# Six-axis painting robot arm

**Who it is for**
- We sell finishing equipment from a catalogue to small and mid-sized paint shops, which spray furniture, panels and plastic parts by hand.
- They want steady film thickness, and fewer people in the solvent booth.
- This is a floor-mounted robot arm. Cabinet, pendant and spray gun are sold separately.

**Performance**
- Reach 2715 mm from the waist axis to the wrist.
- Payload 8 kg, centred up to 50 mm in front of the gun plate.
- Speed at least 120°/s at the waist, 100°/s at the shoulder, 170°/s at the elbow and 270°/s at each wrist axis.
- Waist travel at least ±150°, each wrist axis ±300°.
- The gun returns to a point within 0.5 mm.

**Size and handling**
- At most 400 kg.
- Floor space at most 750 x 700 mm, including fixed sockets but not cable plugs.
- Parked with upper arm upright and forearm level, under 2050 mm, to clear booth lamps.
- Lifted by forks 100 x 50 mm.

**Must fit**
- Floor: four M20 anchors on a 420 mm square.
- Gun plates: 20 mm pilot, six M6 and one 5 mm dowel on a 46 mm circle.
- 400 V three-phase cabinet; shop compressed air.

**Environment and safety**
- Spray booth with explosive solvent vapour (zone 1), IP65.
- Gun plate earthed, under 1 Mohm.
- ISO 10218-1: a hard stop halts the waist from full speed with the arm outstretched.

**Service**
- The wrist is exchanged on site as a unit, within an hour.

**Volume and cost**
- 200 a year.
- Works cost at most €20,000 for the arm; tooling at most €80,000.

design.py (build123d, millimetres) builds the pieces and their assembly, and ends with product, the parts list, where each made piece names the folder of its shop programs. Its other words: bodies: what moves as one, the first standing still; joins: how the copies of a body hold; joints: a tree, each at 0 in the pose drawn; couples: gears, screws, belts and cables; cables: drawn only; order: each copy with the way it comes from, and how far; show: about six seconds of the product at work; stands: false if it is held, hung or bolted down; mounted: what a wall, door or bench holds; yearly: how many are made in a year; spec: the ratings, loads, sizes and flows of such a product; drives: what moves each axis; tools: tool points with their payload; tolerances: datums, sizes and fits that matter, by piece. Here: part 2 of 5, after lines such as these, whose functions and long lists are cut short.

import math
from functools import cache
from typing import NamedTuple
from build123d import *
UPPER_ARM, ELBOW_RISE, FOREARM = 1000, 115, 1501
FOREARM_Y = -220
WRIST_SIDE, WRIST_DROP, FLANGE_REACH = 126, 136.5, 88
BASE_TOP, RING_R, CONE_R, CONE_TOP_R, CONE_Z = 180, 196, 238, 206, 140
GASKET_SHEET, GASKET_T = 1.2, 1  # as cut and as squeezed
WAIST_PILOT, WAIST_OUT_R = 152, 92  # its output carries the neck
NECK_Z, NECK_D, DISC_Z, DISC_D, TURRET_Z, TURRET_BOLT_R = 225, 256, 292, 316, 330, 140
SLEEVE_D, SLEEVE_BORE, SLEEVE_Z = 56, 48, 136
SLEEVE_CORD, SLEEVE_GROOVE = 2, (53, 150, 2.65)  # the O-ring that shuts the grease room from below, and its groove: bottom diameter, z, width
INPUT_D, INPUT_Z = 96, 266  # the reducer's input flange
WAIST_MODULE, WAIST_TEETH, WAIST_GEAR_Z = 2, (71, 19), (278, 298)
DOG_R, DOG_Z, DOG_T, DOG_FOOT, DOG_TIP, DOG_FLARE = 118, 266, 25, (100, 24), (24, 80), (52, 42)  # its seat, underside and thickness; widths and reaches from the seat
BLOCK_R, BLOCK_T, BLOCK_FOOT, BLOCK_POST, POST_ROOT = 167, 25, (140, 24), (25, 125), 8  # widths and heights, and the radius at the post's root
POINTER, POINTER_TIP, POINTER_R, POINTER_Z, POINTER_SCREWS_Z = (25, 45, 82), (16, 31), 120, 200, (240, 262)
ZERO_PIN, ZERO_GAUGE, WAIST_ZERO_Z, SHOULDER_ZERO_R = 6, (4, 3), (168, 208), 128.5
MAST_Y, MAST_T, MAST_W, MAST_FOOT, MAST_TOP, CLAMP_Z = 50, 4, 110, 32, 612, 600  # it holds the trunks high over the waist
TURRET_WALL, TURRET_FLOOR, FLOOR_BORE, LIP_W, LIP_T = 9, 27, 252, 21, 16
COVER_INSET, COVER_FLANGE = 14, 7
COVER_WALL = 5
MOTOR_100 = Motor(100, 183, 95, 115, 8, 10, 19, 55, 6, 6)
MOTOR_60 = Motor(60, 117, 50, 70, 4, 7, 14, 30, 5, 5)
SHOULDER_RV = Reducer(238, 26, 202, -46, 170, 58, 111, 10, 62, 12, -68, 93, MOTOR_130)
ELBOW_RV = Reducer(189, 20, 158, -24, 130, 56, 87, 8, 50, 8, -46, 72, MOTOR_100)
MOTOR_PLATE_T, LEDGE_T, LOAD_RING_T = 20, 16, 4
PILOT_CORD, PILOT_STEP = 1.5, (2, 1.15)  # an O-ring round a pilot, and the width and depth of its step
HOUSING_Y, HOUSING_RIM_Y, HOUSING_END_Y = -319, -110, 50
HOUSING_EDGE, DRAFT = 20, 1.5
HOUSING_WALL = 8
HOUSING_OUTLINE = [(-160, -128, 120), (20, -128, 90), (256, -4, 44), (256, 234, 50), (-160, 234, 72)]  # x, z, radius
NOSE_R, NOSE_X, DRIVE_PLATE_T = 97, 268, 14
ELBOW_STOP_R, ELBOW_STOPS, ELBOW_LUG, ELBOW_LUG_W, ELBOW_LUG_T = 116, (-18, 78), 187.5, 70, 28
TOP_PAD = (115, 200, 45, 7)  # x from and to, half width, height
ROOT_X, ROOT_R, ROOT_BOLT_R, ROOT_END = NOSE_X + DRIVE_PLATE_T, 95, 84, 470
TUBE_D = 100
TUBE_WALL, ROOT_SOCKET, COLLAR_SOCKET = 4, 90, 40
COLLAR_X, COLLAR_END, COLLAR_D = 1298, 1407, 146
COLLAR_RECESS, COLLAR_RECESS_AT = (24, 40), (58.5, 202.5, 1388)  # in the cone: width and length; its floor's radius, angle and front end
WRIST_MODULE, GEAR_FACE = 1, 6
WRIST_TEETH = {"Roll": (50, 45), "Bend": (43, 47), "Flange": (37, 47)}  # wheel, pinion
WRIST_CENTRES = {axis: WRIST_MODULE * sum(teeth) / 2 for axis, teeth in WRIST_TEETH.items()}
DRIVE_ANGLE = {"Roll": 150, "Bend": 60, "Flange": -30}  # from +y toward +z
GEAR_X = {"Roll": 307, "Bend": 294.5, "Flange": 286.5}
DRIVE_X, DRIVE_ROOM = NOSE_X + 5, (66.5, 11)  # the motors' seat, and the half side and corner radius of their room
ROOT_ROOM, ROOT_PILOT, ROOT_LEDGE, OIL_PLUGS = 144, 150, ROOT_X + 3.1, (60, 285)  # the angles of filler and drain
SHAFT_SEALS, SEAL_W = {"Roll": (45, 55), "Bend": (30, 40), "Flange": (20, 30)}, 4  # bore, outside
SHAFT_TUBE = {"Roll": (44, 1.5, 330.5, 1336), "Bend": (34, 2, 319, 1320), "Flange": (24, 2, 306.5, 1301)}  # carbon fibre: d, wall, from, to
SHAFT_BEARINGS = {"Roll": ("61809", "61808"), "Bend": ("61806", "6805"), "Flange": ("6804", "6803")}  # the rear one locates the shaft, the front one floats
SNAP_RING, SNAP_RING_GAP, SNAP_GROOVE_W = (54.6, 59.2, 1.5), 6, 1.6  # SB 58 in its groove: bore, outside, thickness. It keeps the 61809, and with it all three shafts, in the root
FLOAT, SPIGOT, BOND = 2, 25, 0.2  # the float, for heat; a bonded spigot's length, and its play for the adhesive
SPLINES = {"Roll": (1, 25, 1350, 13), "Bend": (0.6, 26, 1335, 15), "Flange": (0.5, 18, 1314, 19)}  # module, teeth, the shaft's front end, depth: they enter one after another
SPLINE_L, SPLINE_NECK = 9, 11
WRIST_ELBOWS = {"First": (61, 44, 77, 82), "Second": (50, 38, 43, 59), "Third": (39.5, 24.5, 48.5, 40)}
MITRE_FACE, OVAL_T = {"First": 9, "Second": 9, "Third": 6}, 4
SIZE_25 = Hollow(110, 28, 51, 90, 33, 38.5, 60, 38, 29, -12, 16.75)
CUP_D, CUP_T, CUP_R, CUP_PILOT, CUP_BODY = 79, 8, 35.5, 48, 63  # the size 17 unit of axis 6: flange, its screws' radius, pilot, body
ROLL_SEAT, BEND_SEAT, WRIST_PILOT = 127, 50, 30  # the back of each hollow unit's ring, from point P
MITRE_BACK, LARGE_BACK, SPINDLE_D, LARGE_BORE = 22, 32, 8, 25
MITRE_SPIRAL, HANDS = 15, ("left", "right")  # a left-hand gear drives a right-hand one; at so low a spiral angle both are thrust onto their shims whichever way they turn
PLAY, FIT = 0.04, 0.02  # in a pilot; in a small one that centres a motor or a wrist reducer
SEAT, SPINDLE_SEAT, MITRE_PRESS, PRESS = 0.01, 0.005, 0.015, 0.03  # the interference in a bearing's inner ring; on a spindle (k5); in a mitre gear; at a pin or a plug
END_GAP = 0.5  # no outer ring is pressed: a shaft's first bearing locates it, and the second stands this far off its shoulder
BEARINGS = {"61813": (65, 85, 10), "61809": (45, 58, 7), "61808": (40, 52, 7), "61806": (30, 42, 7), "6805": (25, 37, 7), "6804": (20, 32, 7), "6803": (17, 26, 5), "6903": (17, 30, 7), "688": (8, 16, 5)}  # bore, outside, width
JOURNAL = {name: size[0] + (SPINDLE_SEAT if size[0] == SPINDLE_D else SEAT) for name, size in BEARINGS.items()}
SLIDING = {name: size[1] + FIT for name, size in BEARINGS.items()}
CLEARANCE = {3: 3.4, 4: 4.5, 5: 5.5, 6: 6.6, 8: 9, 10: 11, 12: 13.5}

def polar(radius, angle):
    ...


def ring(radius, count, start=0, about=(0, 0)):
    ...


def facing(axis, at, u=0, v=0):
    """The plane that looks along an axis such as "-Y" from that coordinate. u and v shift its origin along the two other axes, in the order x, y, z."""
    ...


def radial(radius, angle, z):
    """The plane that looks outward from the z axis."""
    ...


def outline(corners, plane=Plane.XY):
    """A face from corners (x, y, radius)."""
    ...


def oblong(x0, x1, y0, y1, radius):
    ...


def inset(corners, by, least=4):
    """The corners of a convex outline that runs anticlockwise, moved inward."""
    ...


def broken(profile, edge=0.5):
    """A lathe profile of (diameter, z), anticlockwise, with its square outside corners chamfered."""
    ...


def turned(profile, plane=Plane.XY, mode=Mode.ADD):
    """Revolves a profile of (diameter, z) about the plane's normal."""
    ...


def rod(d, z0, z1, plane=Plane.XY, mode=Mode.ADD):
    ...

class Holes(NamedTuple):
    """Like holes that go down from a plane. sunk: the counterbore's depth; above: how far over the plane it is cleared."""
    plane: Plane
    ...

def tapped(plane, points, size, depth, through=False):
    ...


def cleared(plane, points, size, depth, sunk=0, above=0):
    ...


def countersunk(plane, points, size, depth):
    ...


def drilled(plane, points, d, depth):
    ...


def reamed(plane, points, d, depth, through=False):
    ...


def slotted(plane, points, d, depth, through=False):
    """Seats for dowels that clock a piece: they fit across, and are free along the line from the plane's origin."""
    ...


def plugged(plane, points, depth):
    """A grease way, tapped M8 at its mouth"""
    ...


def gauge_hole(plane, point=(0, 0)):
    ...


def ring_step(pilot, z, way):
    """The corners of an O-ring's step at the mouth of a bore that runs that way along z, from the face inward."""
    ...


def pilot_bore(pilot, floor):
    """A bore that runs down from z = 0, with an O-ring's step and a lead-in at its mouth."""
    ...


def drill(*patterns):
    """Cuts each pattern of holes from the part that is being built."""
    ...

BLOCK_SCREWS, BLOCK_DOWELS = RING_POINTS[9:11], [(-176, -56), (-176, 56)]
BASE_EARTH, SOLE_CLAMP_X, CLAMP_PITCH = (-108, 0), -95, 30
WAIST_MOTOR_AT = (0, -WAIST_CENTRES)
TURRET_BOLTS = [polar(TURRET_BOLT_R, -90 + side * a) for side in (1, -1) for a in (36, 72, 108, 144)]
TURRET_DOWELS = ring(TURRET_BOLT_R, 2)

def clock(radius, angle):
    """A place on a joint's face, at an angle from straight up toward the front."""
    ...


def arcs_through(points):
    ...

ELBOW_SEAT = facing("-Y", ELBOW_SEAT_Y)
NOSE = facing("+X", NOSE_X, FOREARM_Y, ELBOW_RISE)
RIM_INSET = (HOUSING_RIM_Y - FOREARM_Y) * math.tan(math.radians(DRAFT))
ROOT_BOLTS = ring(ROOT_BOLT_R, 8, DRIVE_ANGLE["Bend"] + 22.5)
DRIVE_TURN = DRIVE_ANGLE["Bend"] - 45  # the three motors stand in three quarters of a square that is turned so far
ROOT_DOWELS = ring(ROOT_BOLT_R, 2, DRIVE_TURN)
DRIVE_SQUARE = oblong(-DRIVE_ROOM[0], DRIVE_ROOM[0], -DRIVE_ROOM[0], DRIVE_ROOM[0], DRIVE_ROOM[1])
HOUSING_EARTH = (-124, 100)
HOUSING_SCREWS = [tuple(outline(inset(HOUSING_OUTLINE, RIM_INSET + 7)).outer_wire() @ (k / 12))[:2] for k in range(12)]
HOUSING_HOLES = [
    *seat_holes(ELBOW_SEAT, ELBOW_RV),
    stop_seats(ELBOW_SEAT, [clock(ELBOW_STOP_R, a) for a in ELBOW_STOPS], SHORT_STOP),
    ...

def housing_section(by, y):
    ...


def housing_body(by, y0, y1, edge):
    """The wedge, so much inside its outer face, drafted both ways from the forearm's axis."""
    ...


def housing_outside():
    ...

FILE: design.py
@cache
def housing_room():
    body = housing_body(HOUSING_WALL, HOUSING_Y + HOUSING_WALL, HOUSING_RIM_Y - LIP_T, HOUSING_EDGE - HOUSING_WALL)
    with BuildPart() as room:
        add(body)
        # the top pad is cored from inside, so that the wall stays even
        x0, x1, half, high = TOP_PAD
        pad, ceiling = oblong(x0 - 2, x1 + 2, FOREARM_Y - half, FOREARM_Y + half, 0), HOUSING_OUTLINE[-1][1] - HOUSING_WALL
        loft([outline(inset(pad, by, 2), facing("+Z", ceiling + z)) for z, by in ((-2, 0), (high - 0.5, HOUSING_WALL))], ruled=True)
        extrude(housing_section(RIM_INSET + 17, HOUSING_RIM_Y + 10), 40)
        extrude(outline(oblong(-170, HOUSING_EARTH[0] + 12, HOUSING_EARTH[1] - 14, HOUSING_EARTH[1] + 14, 10), facing("-Y", HOUSING_RIM_Y + 10)), 10 + LIP_T + 2, mode=Mode.SUBTRACT)
        turned([(0, ELBOW_RV.plate_z - LEDGE_T), (172, ELBOW_RV.plate_z - LEDGE_T), (198, -28), (206, 0), (0, 0)], ELBOW_SEAT, Mode.SUBTRACT)
        for angle in ELBOW_STOPS:
            turned([(0, -40), (38, -40), (46, 0), (0, 0)], ELBOW_SEAT.shift_origin(ELBOW_SEAT.from_local_coords(clock(ELBOW_STOP_R, angle))), Mode.SUBTRACT)
        rod(2 * NOSE_R - 4, -28, 0, NOSE, Mode.SUBTRACT)
        rod(2 * ELBOW_RV.plate_r - 10, ELBOW_RV.plate_z - LEDGE_T - 6, 10, ELBOW_SEAT)
        extrude(outline(DRIVE_SQUARE, NOSE.rotated((DRIVE_TURN, 0, 0)).offset(-34)), 44)
    return room.part


def make_elbow_housing():
    with BuildPart() as housing:
        add(housing_outside())
        add(housing_room(), mode=Mode.SUBTRACT)
        turned(pilot_bore(ELBOW_RV.pilot, ELBOW_RV.plate_z), ELBOW_SEAT, Mode.SUBTRACT)
        drill(*HOUSING_HOLES)
    return housing.part


# The elbow cover lies with its flange on z = 0, where its y is the housing's -z.
ELBOW_COVER_OUTLINE = [(x, -z, r) for x, z, r in reversed(inset(HOUSING_OUTLINE, RIM_INSET))]
ELBOW_COVER_H = HOUSING_END_Y - HOUSING_RIM_Y - GASKET_T
ELBOW_COVER_SCREWS = [(x, -z) for x, z in HOUSING_SCREWS]
ELBOW_COVER_HOLES = [cleared(facing("+Z", COVER_FLANGE - 1), ELBOW_COVER_SCREWS, 5, COVER_FLANGE - 1, above=2)]


def elbow_dome(by, z0=0):
    with BuildPart() as dome:
        loft([outline(inset(ELBOW_COVER_OUTLINE, COVER_INSET + by + 0.05 * z), facing("+Z", z)) for z in (z0, ELBOW_COVER_H - by)], ruled=True)
        fillet(dome.edges().group_by(Axis.Z)[-1], 16 - by)
    return dome.part


@cache
def elbow_cover_casting(z0=0):
    outer, inner = elbow_dome(0, z0), elbow_dome(COVER_WALL, z0)
    with BuildPart() as cover:
        loft([outline(inset(ELBOW_COVER_OUTLINE, 0.03 * z), facing("+Z", z)) for z in (z0, COVER_FLANGE)], ruled=True)
        add(outer)
        fillet(cover.faces().filter_by(Plane.XY).sort_by(Axis.Z)[1].inner_wires()[0].edges(), 2)
        add(inner, mode=Mode.SUBTRACT)
    return cover.part


def make_elbow_cover():
    with BuildPart() as cover:
        add(elbow_cover_casting())
        drill(*ELBOW_COVER_HOLES)
    return cover.part


def make_elbow_gasket():
    with BuildPart() as gasket:
        extrude(outline(ELBOW_COVER_OUTLINE), GASKET_SHEET)
        extrude(outline(inset(ELBOW_COVER_OUTLINE, 16)), GASKET_SHEET, mode=Mode.SUBTRACT)
        drill(cleared(facing("+Z", GASKET_SHEET), ELBOW_COVER_SCREWS, 5, GASKET_SHEET))
    return gasket.part


# ================================================================ forearm: z runs along it, from axis 3
# The tube is bonded into root and collar with structural epoxy, in a jig that lines up their bearing seats
SOCKET_D, PIN_D, PIN_L, PIN_TOP = TUBE_D + 2 * BOND, 6, 8, 53.5
FOREARM_TUBE = (TUBE_D, TUBE_WALL, ROOT_END - ROOT_SOCKET, COLLAR_X + COLLAR_SOCKET)
PINS_X = (ROOT_END - 30, COLLAR_X + 22)
ROOT_PINS, COLLAR_PINS = ([radial(PIN_TOP, angle, z) for angle in (-45, 45)] for z in PINS_X)
# Between each pair an earth screw bridges the epoxy: its head bears in a bare countersink, and its thread, cleared by the tap after the cure, is in the tube.
ROOT_EARTH, COLLAR_EARTH = (countersunk(radial(r, 0, z), [(0, 0)], 4, 5) for r, z in zip((54.8, 54), PINS_X))
REAR_BEARING_X = {"Roll": GEAR_X["Roll"] + 11.5, "Bend": GEAR_X["Roll"], "Flange": GEAR_X["Bend"]}
SEAL_X = {axis: REAR_BEARING_X[axis] + BEARINGS[rear][2] for axis, (rear, _) in SHAFT_BEARINGS.items()}
FRONT_BEARING_X = {axis: SPLINES[axis][2] - 1 - BEARINGS[front][2] for axis, (_, front) in SHAFT_BEARINGS.items()}


def pin_holes(planes, play):
    return [drilled(plane.offset(2), [(0, 0)], PIN_D + play, PIN_L + 2) for plane in planes]


def rear_seat(axis, mouth, bore):
    """The seats of a shaft's seal and rear bearing, as corners of a profile from the seal's shoulder back to the mouth."""
    seat, seal, floor = SLIDING[SHAFT_BEARINGS[axis][0]], SHAFT_SEALS[axis][1], SEAL_X[axis]
    return [(bore, floor + SEAL_W), (seal, floor + SEAL_W), (seal, floor), (seat, floor), (seat, mouth)]


ROOT_SEAT_X, ROOT_WEB = ROOT_X + 25, (GEAR_X["Roll"] + GEAR_FACE + 2, 345)
ROOT_PROFILE = broken([
    (ROOT_PILOT, ROOT_X), (2 * ROOT_R, ROOT_X), (2 * ROOT_R, ROOT_X + 22), (120, 404), (110, 422), (108, ROOT_END), (SOCKET_D, ROOT_END), (SOCKET_D, FOREARM_TUBE[2]), (92, FOREARM_TUBE[2]), (92, ROOT_WEB[1]), (53, ROOT_WEB[1]),
    *rear_seat("Roll", ROOT_WEB[0], 53), (ROOT_ROOM, ROOT_WEB[0]), (ROOT_ROOM, ROOT_LEDGE), (ROOT_PILOT, ROOT_LEDGE),
])
SNAP_GROOVE = (SNAP_RING[1], REAR_BEARING_X["Roll"] - SNAP_GROOVE_W, REAR_BEARING_X["Roll"])  # diameter, from, to
ROOT_HOLES = [
    cleared(facing("+Z", ROOT_SEAT_X), ROOT_BOLTS, 8, ROOT_SEAT_X - ROOT_X),
    slotted(facing("-Z", ROOT_X), [(x, -y) for x, y in ROOT_DOWELS[:1]], 6, 10),
    *(plugged(radial(ROOT_R, angle, ROOT_X + 11), [(0, 0)], 24) for angle in OIL_PLUGS),
    *pin_holes(ROOT_PINS, 0.1),
    ROOT_EARTH,
    Holes(facing("-Z", ROOT_X), [(x, -y) for x, y in ROOT_DOWELS[1:]], CLEARANCE[6], 10, through=False),  # the second dowel locates the drive plate only
]
ROOT_POCKET = (75.5, 13, 26)  # its inner radius, and its half width there and beyond the rim


def root_pocket():
    """The pocket between two ribs, on the x axis."""
    r, narrow, wide = ROOT_POCKET
    return [(r, -narrow, 9.5), (ROOT_R + 25, -wide, 0), (ROOT_R + 25, wide, 0), (r, narrow, 9.5)]


def make_forearm_root():
    with BuildPart() as root:
        turned(ROOT_PROFILE)
        rod(*SNAP_GROOVE, mode=Mode.SUBTRACT)
        for x, y in ROOT_BOLTS:
            extrude(outline(root_pocket(), facing("+Z", ROOT_SEAT_X).rotated((0, 0, math.degrees(math.atan2(y, x))))), 110, dir=(0, 0, 1), mode=Mode.SUBTRACT)
        drill(*ROOT_HOLES)
    return root.part


def tube(d, wall, z0, z1):
    with BuildPart() as length:
        with BuildSketch(facing("+Z", z0)):
            Circle(d / 2)
            Circle(d / 2 - wall, mode=Mode.SUBTRACT)
        extrude(amount=z1 - z0)
    return length.part


FOREARM_TUBE_HOLES = [*pin_holes(ROOT_PINS + COLLAR_PINS, 0.5), *(tapped(radial(TUBE_D / 2, 0, z), [(0, 0)], 4, TUBE_WALL + 0.5, through=True) for z in PINS_X)]


def make_forearm_tube():
    with BuildPart() as forearm:
        add(tube(*FOREARM_TUBE))
        drill(*FOREARM_TUBE_HOLES)
    return forearm.part


# The whole wrist comes off the collar by eight screws.
WRIST_BOLT_R, COLLAR_PILOT = 66.5, 118
WRIST_BOLTS, WRIST_DOWEL, DOWEL_SEAT = ring(WRIST_BOLT_R, 8, 22.5), ring(WRIST_BOLT_R, 1), 7.5
COLLAR_WEB = (FOREARM_TUBE[3], FOREARM_TUBE[3] + 15)
COLLAR_PROFILE = broken([
    (SOCKET_D, COLLAR_X), (106, COLLAR_X), (110, 1350), (120, 1368), (COLLAR_D, 1398), (COLLAR_D, COLLAR_END), (COLLAR_PILOT, COLLAR_END), (COLLAR_PILOT, COLLAR_END - 11), (SIZE_25.ring + 1, COLLAR_END - 11), (SIZE_25.ring + 1, FOREARM - ROLL_SEAT - 5),
    (96, COLLAR_WEB[1]), (SLIDING["61808"], COLLAR_WEB[1]), (SLIDING["61808"], COLLAR_WEB[0] + 2), (SLIDING["61808"] + 3, COLLAR_WEB[0]), (SOCKET_D, COLLAR_WEB[0]),
])
COLLAR_HOLES = [tapped(facing("+Z", COLLAR_END), WRIST_BOLTS, 5, 12.5), reamed(facing("+Z", COLLAR_END), WRIST_DOWEL, 5, DOWEL_SEAT), *pin_holes(COLLAR_PINS, 0.1), COLLAR_EARTH]
RECESS_FLOOR, RECESS_OUTLINE = radial(*COLLAR_RECESS_AT), oblong(-COLLAR_RECESS[1], 0, -COLLAR_RECESS[0] / 2, COLLAR_RECESS[0] / 2, 7.5)


def make_collar():
    with BuildPart() as collar:
        turned(COLLAR_PROFILE)
        extrude(outline(RECESS_OUTLINE, RECESS_FLOOR), 15, mode=Mode.SUBTRACT)
        drill(*COLLAR_HOLES)
    return collar.part


# ================================================================ wrist elbows: the legs run along +x and +y from the corner
MITRE = Plane((0, 0, 0), x_dir=(1, -1, 0), z_dir=(-1, -1, 0))
OVAL_FACE = {name: MITRE.offset(by) for name, by in MITRE_FACE.items()}
OVAL_ANGLES = {"First": (28, 72, 108, 152, 208, 252, 288, 332), "Second": (50, 130, 230, 310), "Third": (55, 125, 235, 305)}
OVAL_SCREW = {"First": 4, "Second": 3, "Third": 3}
OVAL_INSET = {"First": 7.5, "Second": 6, "Third": 7.5}  # from the rim to the cover's screws, whose holes end blind in the wall
# What the elbows' legs are screwed to
RING_SCREWS, OUTPUT_SCREWS, INPUT_SCREWS, CUP_SCREWS = ring(SIZE_25.ring_r, 12, 15), ring(SIZE_25.output_r, 16), ring(SIZE_25.input_r, 6, 30), ring(CUP_R, 6, 30)
ROLL_HUB_R, ROLL_HUB_PILOT, FIRST_FLOOR = 30, 48, 54
ADAPTER_R, ADAPTER_D, ADAPTER_PILOT, ADAPTER_T = 27, (88, 68), 36, (8, 13)  # the bend adapter has two steps
ADAPTER_FACE = WRIST_ELBOWS["Second"][2] - ADAPTER_T[1]
SECOND_FLOORS = (ADAPTER_FACE - 6, 46)
NECK_R, NOSE_SEAT = 31, 32


def neck_points(middle):
    """Five screws; the neck's dowel stands opposite the middle one, where the bend adapter leaves no room for a head."""
    return [polar(NECK_R, middle + a) for a in (-108, -48, 0, 48, 108)]


def oval(name, by, angle):
    """A point on an elbow's oval face, so much inside its rim; each half is part of a true ellipse."""
    radius = WRIST_ELBOWS[name][0] - by
    c, s = polar(1, angle)
    return (math.copysign(abs(c) * radius * math.sqrt(2) - MITRE_FACE[name], c), s * radius)


def oval_points(name):
    return [oval(name, OVAL_INSET[name], a) for a in OVAL_ANGLES[name]]


def oval_holes(name):
    return tapped(OVAL_FACE[name], oval_points(name), OVAL_SCREW[name], 2 * OVAL_SCREW[name])


def mitred(radius, along_x, along_y, face):
    """Two barrels that meet in a mitre, with the outer corner cut off."""
    with BuildPart() as leg_x:
        rod(2 * radius, -radius - 1, along_x, facing("+X", 0))
        split(bisect_by=Plane((0, 0, 0), z_dir=(1, -1, 0)))
    with BuildPart() as leg_y:
        rod(2 * radius, -radius - 1, along_y, facing("+Y", 0))
        split(bisect_by=Plane((0, 0, 0), z_dir=(-1, 1, 0)))
    with BuildPart() as elbow:
        add([leg_x.part, leg_y.part])
        split(bisect_by=MITRE.offset(face), keep=Keep.BOTTOM)
        if along_x < radius:
            split(bisect_by=facing("+X", along_x), keep=Keep.BOTTOM)
    return elbow.part


# How far each elbow is cored along x and y, and its bores along each leg from the inside outward: diameter, from, to
ELBOW_CORED = {"First": (FIRST_FLOOR - 2, 37), "Second": (SECOND_FLOORS[0] - 1.5, SECOND_FLOORS[1] - 1.5), "Third": (36, 27)}
ELBOW_BORES = {
    "First": ([(71, -50, FIRST_FLOOR), (ROLL_HUB_PILOT, FIRST_FLOOR, 77)], [(SIZE_25.boss, 35, BEND_SEAT), (SIZE_25.ring + 0.6, BEND_SEAT, 82)]),
    "Second": ([(ADAPTER_PILOT, 20, ADAPTER_FACE), (ADAPTER_D[1] + 0.6, ADAPTER_FACE, 34.7), (ADAPTER_D[0] + 0.6, 34.7, 43)], [(WRIST_PILOT, 42, 59)]),
    "Third": ([(WRIST_PILOT, 34, 48.5)], [(40, 25, NOSE_SEAT), (CUP_PILOT, NOSE_SEAT, 40)]),
}
LEG_X, LEG_Y = ({name: facing(axis, sizes[k]) for name, sizes in WRIST_ELBOWS.items()} for axis, k in (("+X", 2), ("+Y", 3)))
ELBOW_HOLES = {
    "First": (
        [cleared(facing("-X", FIRST_FLOOR), ring(ROLL_HUB_R, 6, 30), 5, WRIST_ELBOWS["First"][2] - FIRST_FLOOR), slotted(LEG_X["First"], ring(ROLL_HUB_R, 1), 5, DOWEL_SEAT)],
        [tapped(facing("+Y", BEND_SEAT), RING_SCREWS, 4, 8.1)],
    ),
    "Second": (
        [cleared(facing("-X", SECOND_FLOORS[0]), ring(ADAPTER_R, 6, 30), 5, ADAPTER_FACE - SECOND_FLOORS[0], above=70), slotted(facing("+X", ADAPTER_FACE), ring(ADAPTER_R, 1), 5, 8, through=True)],
        [cleared(facing("-Y", SECOND_FLOORS[1]), neck_points(180), 5, WRIST_ELBOWS["Second"][3] - SECOND_FLOORS[1], above=90), slotted(LEG_Y["Second"], ring(NECK_R, 1), 5, DOWEL_SEAT)],
    ),
    "Third": (
        [tapped(LEG_X["Third"], neck_points(90), 5, 10), slotted(LEG_X["Third"], ring(NECK_R, 1, -90), 5, DOWEL_SEAT)],
        [tapped(LEG_Y["Third"], CUP_SCREWS, 4, 9.1)],
    ),
}
ELBOW_GAUGE_HOLES = {
    "First": [gauge_hole(facing("+Z", WRIST_ELBOWS["First"][0], 70, 0)), gauge_hole(facing("-Z", 0, 0, 78).rotated((0, -30, 0)).offset(WRIST_ELBOWS["First"][0]))],
    "Second": [gauge_hole(facing("-Y", 0, 38.5, 0).rotated((30, 0, 0)).offset(WRIST_ELBOWS["Second"][0]))],
    "Third": [gauge_hole(facing("+Z", 0, 0, 30).rotated((0, -30, 0)).offset(WRIST_ELBOWS["Third"][0]))],
}


def elbow_room(name):
    cored = WRIST_ELBOWS[name][1]
    barrels = mitred(cored, *(max(v, cored + 0.5) for v in ELBOW_CORED[name]), MITRE_FACE[name] + 5)
    return barrels & Solid.make_box(200, 200, 200).moved(Pos(ELBOW_CORED[name][0] - 200, ELBOW_CORED[name][1] - 200, -100))


def wrist_elbow(name):
    radius, _, along_x, along_y = WRIST_ELBOWS[name]
    outside, room = mitred(radius, along_x, along_y, MITRE_FACE[name]), elbow_room(name)
    with BuildPart() as elbow:
        add(outside)
        add(room, mode=Mode.SUBTRACT)
        for leg, bores, holes in zip(("+X", "+Y"), ELBOW_BORES[name], ELBOW_HOLES[name]):
            for bore in bores:
                rod(*bore, facing(leg, 0), Mode.SUBTRACT)
            drill(*holes)
        drill(oval_holes(name), *ELBOW_GAUGE_HOLES[name])
    return elbow.part


def make_first_elbow():
    return wrist_elbow("First")


def make_second_elbow():
    return wrist_elbow("Second")


def make_third_elbow():
    return wrist_elbow("Third")


def oval_face(name, by):
    start = math.degrees(math.acos(MITRE_FACE[name] / math.sqrt(2) / (WRIST_ELBOWS[name][0] - by)))
    half = [Vector(*oval(name, by, start * (k / 8 - 1))) for k in range(16)]
    return arcs_through(half + [-p for p in half])


def oval_cover(name):
    with BuildPart() as cover:
        extrude(oval_face(name, 2), OVAL_T, dir=(0, 0, 1))
        drill(*oval_cover_holes(name))
    return cover.part


def oval_cover_holes(name):
    top = facing("+Z", OVAL_T)
    return [countersunk(top, oval_points(name), OVAL_SCREW[name], OVAL_T), tapped(top, [(0, 0)], 4, OVAL_T, through=True)]


def oval_gasket(name):
    with BuildPart() as gasket:
        extrude(oval_face(name, 1), GASKET_SHEET, dir=(0, 0, 1))
        extrude(oval_face(name, WRIST_ELBOWS[name][0] - WRIST_ELBOWS[name][1]), GASKET_SHEET, dir=(0, 0, 1), mode=Mode.SUBTRACT)
        drill(cleared(facing("+Z", GASKET_SHEET), oval_points(name), OVAL_SCREW[name], GASKET_SHEET))
    return gasket.part


def make_first_oval_cover():
    return oval_cover("First")


def make_second_oval_cover():
    return oval_cover("Second")


def make_third_oval_cover():
    return oval_cover("Third")


def make_first_oval_gasket():
    return oval_gasket("First")


def make_second_oval_gasket():
    return oval_gasket("Second")


def make_third_oval_gasket():
    return oval_gasket("Third")


# ================================================================ teeth and keys
SPUR_BACKLASH, MITRE_BACKLASH = 0.06, 0.03  # off each tooth, in modules; every mesh lies before its reducer, which divides the play by 33 or more
KEY_DEPTH = {2: (1.2, 1), 3: (1.8, 1.4), 5: (3, 2.3), 6: (3.5, 2.8), 8: (4, 3.3)}  # DIN 6885: in the shaft, in the hub


def flank(module, teeth, radius, backlash=SPUR_BACKLASH):
    """Half the angle that an involute tooth takes at a radius."""
    pitch, pressure = module * teeth / 2, math.radians(20)
    roll = math.acos(min(1, pitch * math.cos(pressure) / radius))
    return (math.pi - 2 * backlash) / (2 * teeth) + math.tan(pressure) - pressure - math.tan(roll) + roll


def cut_spur_teeth(module, teeth, z0, z1):
    """Cuts the gaps of a spur gear, with a tooth on the x axis."""
    pitch = module * teeth / 2
    root, tip = pitch - 1.25 * module, pitch + module + 0.1
    start = max(root + 0.3 * module, pitch * math.cos(math.radians(20)))
    side = [Vector(*polar(r, 180 / teeth - math.degrees(flank(module, teeth, r))), z0 - 0.2) for r in (start, (2 * start + tip) / 3, tip)]
    side.insert(0, Vector(*polar(root, 0.8 * math.degrees(math.atan2(side[0].Y, side[0].X))), z0 - 0.2))
    other, beyond = [Vector(p.X, -p.Y, p.Z) for p in side], Vector(tip + module, 0, z0 - 0.2)
    edges = [Edge.make_line(a, b) for a, b in ((other[0], side[0]), side[:2], other[:2], (side[3], beyond), (other[3], beyond))]
    gap = Solid.extrude(Face(Wire([*edges, Edge.make_three_point_arc(*side[1:]), Edge.make_three_point_arc(*other[1:])])), (0, 0, z1 - z0 + 0.4))
    add([gap.moved(Rot(0, 0, 360 * (k + 0.5) / teeth)) for k in range(teeth)], mode=Mode.SUBTRACT)


def spline_outline(module, teeth):
    """The corners of an inner spline that takes a shaft with these teeth."""
    pitch = module * teeth / 2
    side = [(r, math.degrees(flank(module, teeth, r, 0))) for r in (pitch + h * module for h in (-0.55, 0.3, 1.15))]
    return [polar(r, 360 * k / teeth + a) for k in range(teeth) for r, a in [(r, -a) for r, a in side] + side[::-1]]


def mitre_point(gear, height, across=0, scale=1):
    """A point of a mitre gear whose apex is the origin: so high over the pitch cone at the heel, and scaled toward the apex."""
    pitch = gear[0] * gear[1] / 2
    return Vector(pitch + height / math.sqrt(2), across, pitch - height / math.sqrt(2)) * scale


def mitre_toe(gear):
    return 1 - gear[2] / (gear[0] * gear[1] / math.sqrt(2))


def mitre_gap(gear):
    """One flank of a tooth gap at the heel, from root to tip, as (height, across)."""
    module, teeth = gear[0], gear[1] * math.sqrt(2)
    pitch = module * teeth / 2
    sides = [polar(r, 180 / teeth - math.degrees(flank(module, teeth, r, MITRE_BACKLASH))) for r in (pitch + h * module for h in (-1.25, -0.75, -0.3, 0.1, 0.6, 1.15))]
    return [(x - pitch, y) for x, y in sides]


def mitre_blank(gear):
    """The toothed end of a mitre gear's profile, from inside the toe to the heel's pitch circle."""
    toe = mitre_toe(gear)
    return [(round(2 * p.X, 2), round(p.Z, 2)) for p in (mitre_point(gear, -1.6 * gear[0], 0, toe), mitre_point(gear, gear[0], 0, toe), mitre_point(gear, gear[0]), mitre_point(gear, 0))]


def on_spiral(gear, point):
    """A point of a straight tooth, turned onto a left-hand spiral that starts at the heel."""
    share = point.length / mitre_point(gear, 0).length
    return point.rotate(Axis.Z, -math.degrees(math.sqrt(2) * math.tan(math.radians(MITRE_SPIRAL)) * math.log(share)))


def cut_mitre_teeth(gear):
    side, toe, heel = mitre_gap(gear), mitre_toe(gear) - 0.02, 1.16
    section = side + [(h, -t) for h, t in side[::-1]]
    gap = Solid.make_loft([Wire.make_polygon([on_spiral(gear, mitre_point(gear, h, t, scale)) for h, t in section]) for scale in (toe, (toe + heel) / 2, heel)])
    add([gap.moved(Rot(0, 0, 360 * k / gear[1])) for k in range(gear[1])], mode=Mode.SUBTRACT)


def cut_keyway(bore, width, z0, z1):
    add(Solid.make_box(bore / 2 + KEY_DEPTH[width][1], width, z1 - z0).moved(Pos(0, -width / 2, z0)), mode=Mode.SUBTRACT)


class Key(NamedTuple):
    """A round-ended parallel key on the +x side of a shaft."""
    shaft: float
    width: int
    length: float
    z: float

    @property
    def seat(self):
        return Plane((self.shaft / 2 - KEY_DEPTH[self.width][0], 0, self.z), x_dir=(0, 0, 1), z_dir=(1, 0, 0))


def key_body(key, plane, mode=Mode.ADD):
    with BuildSketch(plane) as slot:
        SlotOverall(key.length, key.width)
    extrude(slot.sketch, min(key.width, 7), mode=mode)


def parallel_key(key):
    with BuildPart() as part:
        key_body(key, Plane.XY)
    return part.part


def lathe_piece(profile, holes=(), keys=(), grooves=()):
    """grooves: bottom diameter, start, width."""
    with BuildPart() as piece:
        turned(profile)
        for d, z, width in grooves:
            turned([(d, z), (d + 12, z), (d + 12, z + width), (d, z + width)], mode=Mode.SUBTRACT)
        for key in keys:
            key_body(key, key.seat, Mode.SUBTRACT)
        if holes:
            drill(*holes)
    return piece.part


# ================================================================ waist
WAIST_OUT_POINTS = [polar(WAIST_OUT_R, 90 + 120 * k + a) for k in range(3) for a in (-16, 0, 16)]
WAIST_DOWEL, SLEEVE_POINTS, INPUT_POINTS = ring(WAIST_OUT_R, 1, 150), ring(34, 4, 45), ring(41, 6)
# The sleeve turns with the turret and the reducer's output, and lines the trunks' way.
SLEEVE = broken([(SLEEVE_BORE, SLEEVE_Z), (SLEEVE_D, SLEEVE_Z), (SLEEVE_D, TURRET_Z), (78, TURRET_Z), (78, TURRET_Z + 6), (SLEEVE_BORE, TURRET_Z + 6)], 1.5)
SLEEVE_HOLES = [cleared(facing("+Z", TURRET_Z + 6), SLEEVE_POINTS, 4, 6)]


def make_cable_sleeve():
    return lathe_piece(SLEEVE, SLEEVE_HOLES, grooves=[SLEEVE_GROOVE])

def motor_points(motor, about=(0, 0)):
    return ring(motor.circle / 2, 4, 45, about)


DECK_Z, GEAR_BEARING_Z, SLEEVE_SEAT = WAIST_GEAR_Z[1] + 5, WAIST_GEAR_Z[1] + 5, SLEEVE_D + 0.2
MAST_SCREWS, NECK_EARTH = [(x, MAST_Y + MAST_FOOT - 12) for x in (-44, 44)], (-80, 15)
NECK = broken([
    (WAIST_PILOT, NECK_Z + PILOT_STEP[1]), *ring_step(WAIST_PILOT, NECK_Z, 1)[::-1], (NECK_D, NECK_Z), (NECK_D, DISC_Z), (DISC_D, DISC_Z), (DISC_D, TURRET_Z), *ring_step(SLEEVE_D, TURRET_Z, -1), (SLEEVE_SEAT, TURRET_Z - PILOT_STEP[1]),
    (SLEEVE_SEAT, GEAR_BEARING_Z + 11), (SLIDING["61813"], GEAR_BEARING_Z + 11), (SLIDING["61813"], DECK_Z), (WAIST_PILOT, DECK_Z),
], 1)
NECK_BORES = [ring_step(MOTOR_100.pilot, TURRET_Z, -1)[1], (MOTOR_100.pilot + FIT, TURRET_Z - 4), (50, WAIST_GEAR_Z[0] - 6)]  # the O-ring's step, the motor's pilot and the pinion's room
POINTER_SEAT = facing("-Y", -POINTER_R, 0, POINTER_Z)
POINTER_POINTS = [(0, z - POINTER_Z) for z in POINTER_SCREWS_Z]
POINTER_GROOVE = oblong(-POINTER[0] / 2 - PLAY, POINTER[0] / 2 + PLAY, NECK_Z - POINTER_Z - 10, DISC_Z - POINTER_Z - 1, 7.5)
# The dog's foot lies on a flat under the disc: two screws far apart take the blow's moment, two hardened dowels its shear.
DOG_SEAT, DOG_SCREWS, DOG_DOWELS = facing("+X", DOG_R, 0, DOG_Z + DOG_T / 2), ring(38, 2), ring(15, 2)
DOG_FLAT = oblong(-DOG_FOOT[0] / 2 - 10, DOG_FOOT[0] / 2 + 10, -DOG_T / 2 - 0.5, DOG_T / 2 + 0.5, 7.5)
NECK_HOLES = [
    cleared(facing("+Z", TURRET_Z), WAIST_OUT_POINTS, 12, TURRET_Z - NECK_Z, sunk=35),
    tapped(facing("+Z", TURRET_Z), motor_points(MOTOR_100, WAIST_MOTOR_AT), 8, 17),
    reamed(facing("+Z", TURRET_Z), TURRET_DOWELS, 10, 15),
    tapped(facing("+Z", TURRET_Z), [*MAST_SCREWS, NECK_EARTH], 6, 14),
    tapped(facing("+Z", TURRET_Z), SLEEVE_POINTS, 4, 9.5),
    cleared(facing("-Z", DISC_Z), [(x, -y) for x, y in TURRET_BOLTS], 10, TURRET_Z - DISC_Z, sunk=10.5),
    tapped(POINTER_SEAT, POINTER_POINTS, 10, 24),
    slotted(facing("-Z", NECK_Z), [(x, -y) for x, y in WAIST_DOWEL], 10, 15),
    tapped(DOG_SEAT, DOG_SCREWS, 12, 24),
    reamed(DOG_SEAT, DOG_DOWELS, 10, 15),
    *(plugged(radial(NECK_D / 2, angle, z), [(0, 0)], 53) for angle, z in ((30, 258), (150, 280))),
]


def make_neck():
    with BuildPart() as neck:
        turned(NECK)
        for d, floor in NECK_BORES:
            rod(d, floor, TURRET_Z, facing("+Z", 0, *WAIST_MOTOR_AT), Mode.SUBTRACT)
        extrude(outline(POINTER_GROOVE, POINTER_SEAT), 10, mode=Mode.SUBTRACT)
        extrude(outline(DOG_FLAT, DOG_SEAT), 12, mode=Mode.SUBTRACT)
        drill(*NECK_HOLES)
    return neck.part


# The mast's z is the product's; it carries the power block, the signal block and the trunks' upper clamp.
MAST_BACK = facing("+Y", MAST_Y + MAST_T)
POWER_BLOCK, SIGNAL_BLOCK, BLOCKS_Z = (26, 52, 136), (-33, 40, 108), 516  # x, width, length
MAST_HOLES = [
    cleared(facing("+Z", TURRET_Z + MAST_T), MAST_SCREWS, 6, MAST_T),
    cleared(MAST_BACK, ring(CLAMP_PITCH / 2, 2, 0, (0, -CLAMP_Z)), 4, MAST_T),
    tapped(MAST_BACK, [(x, side * (length / 2 - 6) - BLOCKS_Z) for x, _, length in (POWER_BLOCK, SIGNAL_BLOCK) for side in (1, -1)], 4, MAST_T, through=True),
]


def make_cable_mast():
    inside, top = (MAST_Y + MAST_T, TURRET_Z + MAST_T), MAST_Y + MAST_FOOT
    with BuildPart() as mast:
        section = [(MAST_Y, TURRET_Z, 2 * MAST_T), (top, TURRET_Z, 0), (top, inside[1], 0), (*inside, MAST_T), (inside[0], MAST_TOP, 0), (MAST_Y, MAST_TOP, 0)]
        extrude(outline(section, facing("+X", 0)), MAST_W / 2, both=True)
        drill(*MAST_HOLES)
    return mast.part


def tip_d(module, teeth):
    return module * (teeth + 2)


CENTRE_GEAR = broken([
    (INPUT_D + FIT, INPUT_Z - 3), (108, INPUT_Z - 3), (108, WAIST_GEAR_Z[0]), (tip_d(WAIST_MODULE, WAIST_TEETH[0]), WAIST_GEAR_Z[0]), (tip_d(WAIST_MODULE, WAIST_TEETH[0]), WAIST_GEAR_Z[1]),
    (70, WAIST_GEAR_Z[1]), (70, GEAR_BEARING_Z), (JOURNAL["61813"], GEAR_BEARING_Z), (JOURNAL["61813"], GEAR_BEARING_Z + 10), (58, GEAR_BEARING_Z + 10), (58, INPUT_Z), (INPUT_D + FIT, INPUT_Z),
])
CENTRE_GEAR_HOLES = [cleared(facing("+Z", WAIST_GEAR_Z[1]), INPUT_POINTS, 5, WAIST_GEAR_Z[1] - INPUT_Z, sunk=6)]


def make_centre_gear():
    with BuildPart() as gear:
        turned(CENTRE_GEAR)
        cut_spur_teeth(WAIST_MODULE, WAIST_TEETH[0], *WAIST_GEAR_Z)
        drill(*CENTRE_GEAR_HOLES)
    return gear.part


class Pinion(NamedTuple):
    """z runs along its motor's shaft, from the hub's end to the teeth."""
    module: float
    teeth: int
    bore: float
    key: int
    hub: float
    start: float
    face: tuple
    screw_z: float
    end: float

    @property
    def profile(self):
        tip = tip_d(self.module, self.teeth)
        far_hub = [(self.hub, self.face[1]), (self.hub, self.end)] * (self.end > self.face[1])
        return broken([(self.bore, self.start), (self.hub, self.start), (self.hub, self.face[0]), (tip, self.face[0]), (tip, self.face[1]), *far_hub, (self.bore, self.end)])

    @property
    def set_screw(self):
        return tapped(facing("-X", -self.hub / 2, 0, self.screw_z), [(0, 0)], 4, (self.hub - self.bore) / 2 + 1, through=True)


def wrist_pinion(axis, screw_z):
    face = (GEAR_X[axis] - DRIVE_X - 0.5, GEAR_X[axis] - DRIVE_X + GEAR_FACE + 0.5)
    return Pinion(WRIST_MODULE, WRIST_TEETH[axis][1], MOTOR_60.shaft, MOTOR_60.key, 24, 5, face, screw_z, max(face[1], screw_z + 4))


WAIST_FACE = (TURRET_Z - WAIST_GEAR_Z[1] - 1, TURRET_Z - WAIST_GEAR_Z[0] + 1)
PINIONS = {
    "Waist": Pinion(WAIST_MODULE, WAIST_TEETH[1], MOTOR_100.shaft, MOTOR_100.key, 31, 8, WAIST_FACE, 18, WAIST_FACE[1]),
    **{axis: wrist_pinion(axis, screw_z) for axis, screw_z in (("Roll", 20), ("Bend", 16.5), ("Flange", 24.5))},
}


def pinion(p):
    with BuildPart() as gear:
        turned(p.profile)
        cut_spur_teeth(p.module, p.teeth, *p.face)
        cut_keyway(p.bore, p.key, p.start, p.end)
        drill(p.set_screw)
    return gear.part


def make_waist_pinion():
    return pinion(PINIONS["Waist"])


def make_roll_pinion():
    return pinion(PINIONS["Roll"])


def make_bend_pinion():
    return pinion(PINIONS["Bend"])


def make_flange_pinion():
    return pinion(PINIONS["Flange"])


POINTER_HOLES = [cleared(facing("+Z", POINTER[1]), POINTER_POINTS, 10, POINTER[1], sunk=11), gauge_hole(facing("+Z", POINTER[1]), (0, WAIST_ZERO_Z[1] - POINTER_Z))]


def make_zero_pointer():
    """A length of flat bar that stands in the neck's groove, with z outward; at zero its tip is over the base's gauge hole."""
    with BuildPart() as pointer:
        Box(POINTER_TIP[0], POINTER[2], POINTER[1], align=(Align.CENTER, Align.MIN, Align.MIN))
        with Locations((0, POINTER_TIP[1])):
            Box(POINTER[0], POINTER[2] - POINTER_TIP[1], POINTER[1], align=(Align.CENTER, Align.MIN, Align.MIN))
        drill(*POINTER_HOLES)
    return pointer.part


# Dog and stop block are cut from plate, and lie on z = 0 with their feet on y = 0.
DOG_HOLES = [cleared(facing("+Y", DOG_FOOT[1], 0, DOG_T / 2), DOG_SCREWS, 12, DOG_FOOT[1]), reamed(facing("-Y", 0, 0, DOG_T / 2), DOG_DOWELS, 10, 15)]
BLOCK_BACK = facing("+X", -BLOCK_R - BLOCK_T, 0, BASE_TOP)
BLOCK_HOLES = [
    cleared(facing("+Y", BLOCK_FOOT[1]), [(y, -x - BLOCK_R - BLOCK_T) for x, y in BLOCK_SCREWS], 12, BLOCK_FOOT[1]),
    reamed(facing("+Y", BLOCK_FOOT[1]), [(y, -x - BLOCK_R - BLOCK_T) for x, y in BLOCK_DOWELS], 10, BLOCK_FOOT[1], through=True),
]


def symmetric(half):
    return outline(half + [(-x, y, r) for x, y, r in reversed(half)])


def dog_outline(stock=0):
    """stock: what the blank has under its foot."""
    return symmetric([(DOG_FOOT[0] / 2, -stock, 0), (DOG_FOOT[0] / 2, DOG_FOOT[1], 2), (DOG_FLARE[0] / 2, DOG_FOOT[1], 4), (DOG_TIP[0] / 2, DOG_FLARE[1], 10), (DOG_TIP[0] / 2, DOG_TIP[1], 6)])


def make_waist_dog():
    with BuildPart() as dog:
        extrude(dog_outline(), DOG_T, dir=(0, 0, 1))
        drill(*DOG_HOLES)
    return dog.part


def block_outline(stock=0):
    """stock: what the blank has under and on its foot and on the post's flanks."""
    shoulder, flank_x = BLOCK_FOOT[1] + stock, BLOCK_POST[0] / 2 + stock
    return symmetric([(BLOCK_FOOT[0] / 2, -stock, 0), (BLOCK_FOOT[0] / 2, shoulder, 0), (flank_x, shoulder, POST_ROOT - stock), (flank_x, BLOCK_POST[1], 0)])


def make_stop_block():
    with BuildPart() as block:
        extrude(block_outline(), BLOCK_T, dir=(0, 0, 1))
        drill(*BLOCK_HOLES)
    return block.part


# ================================================================ motor plates, with z as their reducer's
def rim_step(rv):
    """The diameter of the step in the plate's rim, where an O-ring is squeezed against the housing's ledge."""
    return rv.pilot - 2 * PILOT_STEP[0]


def motor_plate_profile(rv):
    z0, z1, d = rv.plate_z, rv.plate_z + MOTOR_PLATE_T, rv.pilot - PLAY
    step = [(rim_step(rv), z0), (rim_step(rv), z0 + PILOT_STEP[1]), (d, z0 + PILOT_STEP[1])]
    return broken([(rv.motor.pilot + FIT, z0 + PILOT_STEP[1]), *ring_step(rv.motor.pilot, z0, 1)[::-1], *step, (d, z1), (48, z1), (48, z0 + 5), (rv.motor.pilot + FIT, z0 + 5)], 0.3)


def motor_plate_holes(rv):
    """The screws' holes are blind, so that none passes the O-rings by."""
    face = facing("-Z", rv.plate_z)
    return [tapped(face, ring(rv.plate_r, 4, 45), 5, 11), tapped(face, motor_points(rv.motor), 8, 13), plugged(face, ring((rv.motor.frame / 2 + rv.plate_r) / 2 - 3, 2, 90), MOTOR_PLATE_T)]


def motor_plate(rv):
    return lathe_piece(motor_plate_profile(rv), motor_plate_holes(rv))


def make_shoulder_motor_plate():
    return motor_plate(SHOULDER_RV)


def make_elbow_motor_plate():
    return motor_plate(ELBOW_RV)


# ================================================================ wrist drives and nested shafts, with z along the forearm
DRIVE_FACE, DRIVE_SEAT = ROOT_LEDGE - 0.1, facing("-Z", DRIVE_X).rotated((0, 0, DRIVE_TURN))
DRIVE_STEP = (ROOT_PILOT - 2 * PILOT_STEP[0], ROOT_LEDGE - PILOT_STEP[1])  # in the pilot's rim, for an O-ring against the root's ledge
DRIVE_PLATE = broken([(0, NOSE_X), (2 * ROOT_R, NOSE_X), (2 * ROOT_R, ROOT_X), (ROOT_PILOT - PLAY, ROOT_X), (ROOT_PILOT - PLAY, DRIVE_STEP[1]), DRIVE_STEP, (DRIVE_STEP[0], DRIVE_FACE), (0, DRIVE_FACE)], 0.2)
DRIVE_SEATS = [polar(WRIST_CENTRES[axis], DRIVE_TURN - angle) for axis, angle in DRIVE_ANGLE.items()]
DRIVE_BORES = [(MOTOR_60.pilot + FIT, DRIVE_FACE - DRIVE_X), ring_step(MOTOR_60.pilot, 0, 1)[1]]  # for each motor's pilot and pinion, and for its O-ring: diameter, depth
DRIVE_PLATE_HOLES = [
    tapped(DRIVE_SEAT, [point for seat in DRIVE_SEATS for point in motor_points(MOTOR_60, seat)], 4, 8.1),
    cleared(facing("-Z", NOSE_X), [(x, -y) for x, y in ROOT_BOLTS], 8, DRIVE_PLATE_T),
    *(seat(facing("-Z", NOSE_X), [(x, -y)], 6, DRIVE_PLATE_T, through=True) for seat, (x, y) in zip((reamed, slotted), ROOT_DOWELS)),
]


def make_drive_plate():
    with BuildPart() as plate:
        turned(DRIVE_PLATE)
        extrude(outline(DRIVE_SQUARE, DRIVE_SEAT), DRIVE_X - NOSE_X, mode=Mode.SUBTRACT)
        for point in DRIVE_SEATS:
            for d, depth in DRIVE_BORES:
                rod(d, -depth, 0, DRIVE_SEAT.shift_origin(DRIVE_SEAT.from_local_coords(point)), Mode.SUBTRACT)
        drill(*DRIVE_PLATE_HOLES)
    return plate.part


# Each shaft is a wheel and a splined stub, bonded into the ends of its tube in a jig that holds their journals in line.
SHAFT_BORE = {"Roll": 37.5, "Bend": 26.5, "Flange": 0}  # in the wheel: the next shaft passes with its front bearing; the last is solid, and keeps the oil in
INNER_SHAFT = {"Roll": "Bend", "Bend": "Flange"}


def spigot_d(axis):
    return SHAFT_TUBE[axis][0] - 2 * SHAFT_TUBE[axis][1] - BOND


def gear_profile(axis, *shoulder):
    """shoulder: the corners between the teeth and the bearing's journal."""
    x, start, bore = GEAR_X[axis], SHAFT_TUBE[axis][2], SHAFT_BORE[axis]
    tip, journal = tip_d(WRIST_MODULE, WRIST_TEETH[axis][0]), JOURNAL[SHAFT_BEARINGS[axis][0]]
    inside = rear_seat(INNER_SHAFT[axis], x, bore) if axis in INNER_SHAFT else [(bore, x)]
    return broken([(tip, x), (tip, x + GEAR_FACE), *shoulder, (journal, REAR_BEARING_X[axis]), (journal, start), (spigot_d(axis), start), (spigot_d(axis), start + SPIGOT), (bore, start + SPIGOT), *inside], 0.3)


TUBE_GEARS = {
    "Roll": gear_profile("Roll", (47, GEAR_X["Roll"] + GEAR_FACE), (47, REAR_BEARING_X["Roll"])),
    "Bend": gear_profile("Bend", (38, GEAR_X["Bend"] + GEAR_FACE), (38, REAR_BEARING_X["Bend"] - 0.5), (33, REAR_BEARING_X["Bend"] - 0.5), (33, REAR_BEARING_X["Bend"])),
    "Flange": gear_profile("Flange", (23, GEAR_X["Flange"] + GEAR_FACE), (23, REAR_BEARING_X["Flange"])),
}
TEETH_X = {axis: (x, x + GEAR_FACE) for axis, x in GEAR_X.items()}  # the shoulders lie under the roots, so the hob runs out over them
JOURNAL_HRC, JOURNAL_CASE = 56, 0.3  # a seal's lip runs on each wheel's journal, so it is nitrided, and then plunge-ground without lead to Ra 0.4


def tube_gear(axis):
    with BuildPart() as gear:
        turned(TUBE_GEARS[axis])
        cut_spur_teeth(WRIST_MODULE, WRIST_TEETH[axis][0], *TEETH_X[axis])
    return gear.part


def make_roll_gear():
    return tube_gear("Roll")


def make_bend_gear():
    return tube_gear("Bend")


def make_flange_gear():
    return tube_gear("Flange")


def stub_profile(axis, shoulder, room):
    """shoulder: its diameter behind the front bearing; room: the bore behind the spline."""
    (module, teeth, front, depth), (d, _, _, end) = SPLINES[axis], SHAFT_TUBE[axis]
    journal, step, minor, back = JOURNAL[SHAFT_BEARINGS[axis][1]], FRONT_BEARING_X[axis], round(module * (teeth - 1), 1), end - SPIGOT
    inside = [(room, back)]
    if axis in INNER_SHAFT:
        name = SHAFT_BEARINGS[INNER_SHAFT[axis]][1]
        floor = FRONT_BEARING_X[INNER_SHAFT[axis]] + BEARINGS[name][2] + FLOAT
        inside = [(room, floor), (SLIDING[name], floor), (SLIDING[name], back)]
    outside = [(spigot_d(axis), back), (spigot_d(axis), end), (d, end), (d, step - 1.5), (shoulder, step - 1.5), (shoulder, step), (journal, step), (journal, front)]
    return broken([*outside, (minor + 4.5 * module, front), (minor, front - 1.5 * module), (minor, front - depth), (room, front - depth), *inside], 0.3)


STUBS = {"Roll": stub_profile("Roll", 43, 30), "Bend": stub_profile("Bend", 28, 20), "Flange": stub_profile("Flange", 19.5, 12)}


def stub(axis):
    module, teeth, front, depth = SPLINES[axis]
    with BuildPart() as piece:
        turned(STUBS[axis])
        extrude(outline([(*point, 0) for point in spline_outline(module, teeth)], facing("+Z", front)), depth, dir=(0, 0, -1), mode=Mode.SUBTRACT)
    return piece.part


def make_roll_stub():
    return stub("Roll")


def make_bend_stub():
    return stub("Bend")


def make_flange_stub():
    return stub("Flange")


# ================================================================ wrist, with z away from the corner of each piece's elbow
SPLINE_END = {axis: FOREARM - front + depth - 1 for axis, (_, _, front, depth) in SPLINES.items()}
SPINDLE, SHOULDER_D, MITRE_TOE = JOURNAL["688"], 10, 10.5
SPINDLE_KEY, LARGE_KEY, WAVE_KEY = Key(SPINDLE_D, 2, 8, 16.5), Key(LARGE_BORE, 3, 8, 27), Key(SPINDLE_D, 2, 8, 46)


def spline_neck(axis):
    """The diameter of the neck that the hob runs out in, and where it begins."""
    module, teeth, *_ = SPLINES[axis]
    return round(module * (teeth - 2.5) - 0.15, 1), SPLINE_END[axis] - SPLINE_L - SPLINE_NECK


def splined(axis, profile, holes=(), keys=(), grooves=()):
    """A turned piece that ends in an outer spline."""
    with BuildPart() as piece:
        add(lathe_piece(profile, holes, keys, grooves))
        cut_spur_teeth(*SPLINES[axis][:2], SPLINE_END[axis] - SPLINE_L, SPLINE_END[axis])
    return piece.part


def spline_tip(axis):
    return round(tip_d(*SPLINES[axis][:2]), 1)


# Axis 4: the unit's ring is screwed into the wrist flange, and its output turns the first elbow by the roll hub.
ROLL_RING, ROLL_FACE, ROLL_INPUT = ROLL_SEAT - SIZE_25.ring_t, ROLL_SEAT - SIZE_25.face, ROLL_SEAT - SIZE_25.back
WRIST_FLANGE_Z = (WRIST_ELBOWS["First"][2] + 2, FOREARM - COLLAR_END)
WRIST_FLANGE = broken([(SIZE_25.output + 2, WRIST_FLANGE_Z[0]), (COLLAR_D, WRIST_FLANGE_Z[0]), (COLLAR_D, WRIST_FLANGE_Z[1]), (COLLAR_PILOT - PLAY, WRIST_FLANGE_Z[1]), (COLLAR_PILOT - PLAY, ROLL_RING + 5), (SIZE_25.ring, ROLL_RING + 5), (SIZE_25.ring, ROLL_RING), (SIZE_25.output + 2, ROLL_RING)])
WRIST_FLANGE_HOLES = [
    cleared(facing("-Z", WRIST_FLANGE_Z[0]), WRIST_BOLTS, 5, WRIST_FLANGE_Z[1] - WRIST_FLANGE_Z[0], sunk=6),
    tapped(facing("+Z", ROLL_RING), RING_SCREWS, 4, 9),
    slotted(facing("+Z", WRIST_FLANGE_Z[1]), WRIST_DOWEL, 5, DOWEL_SEAT),
    gauge_hole(radial(COLLAR_D / 2, 90, sum(WRIST_FLANGE_Z) / 2)),
]


def make_wrist_flange():
    return lathe_piece(WRIST_FLANGE, WRIST_FLANGE_HOLES)


BOSS_H, QUILL_BEARINGS, HUB_FACE_Z = 4, (LARGE_BACK + 3, 78), WRIST_ELBOWS["First"][2]
ROLL_HUB = broken([
    (SLIDING["6903"], QUILL_BEARINGS[0]), (38, QUILL_BEARINGS[0]), (38, HUB_FACE_Z - 8), (ROLL_HUB_PILOT - FIT, HUB_FACE_Z - 8), (ROLL_HUB_PILOT - FIT, HUB_FACE_Z), (ADAPTER_D[0], HUB_FACE_Z), (ADAPTER_D[0], ROLL_FACE),
    (SIZE_25.boss, ROLL_FACE), (SIZE_25.boss, ROLL_FACE - BOSS_H - 0.3), (SLIDING["6903"], ROLL_FACE - BOSS_H - 0.3), (SLIDING["6903"], QUILL_BEARINGS[1] - END_GAP), (26, QUILL_BEARINGS[1] - END_GAP), (26, QUILL_BEARINGS[0] + 7), (SLIDING["6903"], QUILL_BEARINGS[0] + 7),
])
ROLL_HUB_HOLES = [
    cleared(facing("-Z", HUB_FACE_Z), OUTPUT_SCREWS, 4, ROLL_FACE - HUB_FACE_Z, sunk=5),
    tapped(facing("-Z", HUB_FACE_Z), ring(ROLL_HUB_R, 6, 30), 5, 8.5),
    reamed(facing("-Z", HUB_FACE_Z), ring(ROLL_HUB_R, 1), 5, DOWEL_SEAT),
]


def make_roll_hub():
    return lathe_piece(ROLL_HUB, ROLL_HUB_HOLES)


INPUT_FLANGE = 43
COUPLING = broken([(18.5, ROLL_INPUT - 4), (SIZE_25.bore - FIT, ROLL_INPUT - 4), (SIZE_25.bore - FIT, ROLL_INPUT), (INPUT_FLANGE, ROLL_INPUT), (INPUT_FLANGE, ROLL_INPUT + 4), (spline_tip("Roll"), ROLL_INPUT + 4), (spline_tip("Roll"), SPLINE_END["Roll"]), (18.5, SPLINE_END["Roll"])])
COUPLING_HOLES = [cleared(facing("+Z", ROLL_INPUT + 4), INPUT_SCREWS, 3, 4)]
GROOVES = {axis: [(*spline_neck(axis), SPLINE_NECK)] for axis in SPLINES}
CIRCLIP, CIRCLIP_Z = (16.2, 20.5, 1), QUILL_BEARINGS[1] + 7  # DIN 471, 17 x 1
GROOVES["Bend"].append((CIRCLIP[0], CIRCLIP_Z, 1.1))


def make_roll_coupling():
    return splined("Roll", COUPLING, COUPLING_HOLES, grooves=GROOVES["Roll"])


# The drives of axes 5 and 6 pass through the roll unit on two quills, one inside the other.
QUILL_BORE, QUILL_STEP = 11, MITRE_BACK + 10
BEND_QUILL = broken([
    (SLIDING["688"], MITRE_BACK), (LARGE_BORE + MITRE_PRESS, MITRE_BACK), (LARGE_BORE + MITRE_PRESS, LARGE_BACK), (28, LARGE_BACK), (28, QUILL_BEARINGS[0] - 0.5), (20.5, QUILL_BEARINGS[0] - 0.5), (20.5, QUILL_BEARINGS[0]), (JOURNAL["6903"], QUILL_BEARINGS[0]),
    (JOURNAL["6903"], CIRCLIP_Z + 4), (spline_tip("Bend"), CIRCLIP_Z + 5), (spline_tip("Bend"), SPLINE_END["Bend"]), (QUILL_BORE, SPLINE_END["Bend"]), (QUILL_BORE, QUILL_STEP), (SLIDING["688"], QUILL_STEP),
], 0.3)
FLANGE_QUILL = broken([(0, MITRE_TOE), (SPINDLE, MITRE_TOE), (SPINDLE, QUILL_STEP), (SHOULDER_D, QUILL_STEP), (SHOULDER_D, SPLINE_END["Flange"]), (0, SPLINE_END["Flange"])], 0.3)


def make_bend_quill():
    return splined("Bend", BEND_QUILL, keys=[LARGE_KEY], grooves=GROOVES["Bend"])


def make_flange_quill():
    return splined("Flange", FLANGE_QUILL, keys=[SPINDLE_KEY], grooves=GROOVES["Flange"])


# Axis 5: the unit's ring is screwed into the first elbow. The bend hub drives its hollow input and carries the cross shaft; the adapter joins its output to the second elbow.
BEND_INPUT, HUB_END = BEND_SEAT + SIZE_25.back, WRIST_SIDE - MITRE_BACK
BEND_HUB = broken([
    (SLIDING["688"], MITRE_BACK), (LARGE_BORE + MITRE_PRESS, MITRE_BACK), (LARGE_BORE + MITRE_PRESS, LARGE_BACK), (INPUT_FLANGE, LARGE_BACK), (INPUT_FLANGE, BEND_INPUT), (SIZE_25.bore - FIT, BEND_INPUT), (SIZE_25.bore - FIT, BEND_SEAT + SIZE_25.face), (22, BEND_SEAT + SIZE_25.face), (22, HUB_END),
    (SLIDING["688"], HUB_END), (SLIDING["688"], HUB_END - 5 - END_GAP), (14, HUB_END - 5 - END_GAP), (14, MITRE_BACK + 5), (SLIDING["688"], MITRE_BACK + 5),
], 0.3)
BEND_HUB_HOLES = [cleared(facing("-Z", LARGE_BACK), INPUT_SCREWS, 3, BEND_INPUT - LARGE_BACK, sunk=3.2)]


def make_bend_hub():
    return lathe_piece(BEND_HUB, BEND_HUB_HOLES, [LARGE_KEY])


ADAPTER_BACK = WRIST_ELBOWS["Second"][2]
ADAPTER = broken([
    (30, ADAPTER_FACE - 4), (ADAPTER_PILOT - FIT, ADAPTER_FACE - 4), (ADAPTER_PILOT - FIT, ADAPTER_FACE), (ADAPTER_D[1], ADAPTER_FACE), (ADAPTER_D[1], ADAPTER_BACK - ADAPTER_T[0]), (ADAPTER_D[0], ADAPTER_BACK - ADAPTER_T[0]), (ADAPTER_D[0], ADAPTER_BACK),
    (SIZE_25.boss, ADAPTER_BACK), (SIZE_25.boss, ADAPTER_BACK - BOSS_H - 0.3), (30, ADAPTER_BACK - BOSS_H - 0.3),
])
ADAPTER_HOLES = [
    cleared(facing("-Z", ADAPTER_BACK - ADAPTER_T[0]), OUTPUT_SCREWS, 4, ADAPTER_T[0], sunk=4.2),
    tapped(facing("-Z", ADAPTER_FACE), ring(ADAPTER_R, 6), 5, ADAPTER_T[1] - BOSS_H - 0.3, through=True),
    reamed(facing("-Z", ADAPTER_FACE), ring(ADAPTER_R, 1, 90), 5, ADAPTER_T[1] - BOSS_H - 0.3, through=True),
]


def make_bend_adapter():
    return lathe_piece(ADAPTER, ADAPTER_HOLES)


def spindle_profile(span):
    """A shaft between two corners so far apart, with a bearing and a mitre gear at each end."""
    step = MITRE_BACK + 5
    return broken([(0, MITRE_TOE), (SPINDLE, MITRE_TOE), (SPINDLE, step), (SHOULDER_D, step), (SHOULDER_D, span - step), (SPINDLE, span - step), (SPINDLE, span - MITRE_TOE), (0, span - MITRE_TOE)], 0.3)


def spindle_keys(span):
    return [SPINDLE_KEY, SPINDLE_KEY._replace(z=span - SPINDLE_KEY.z)]
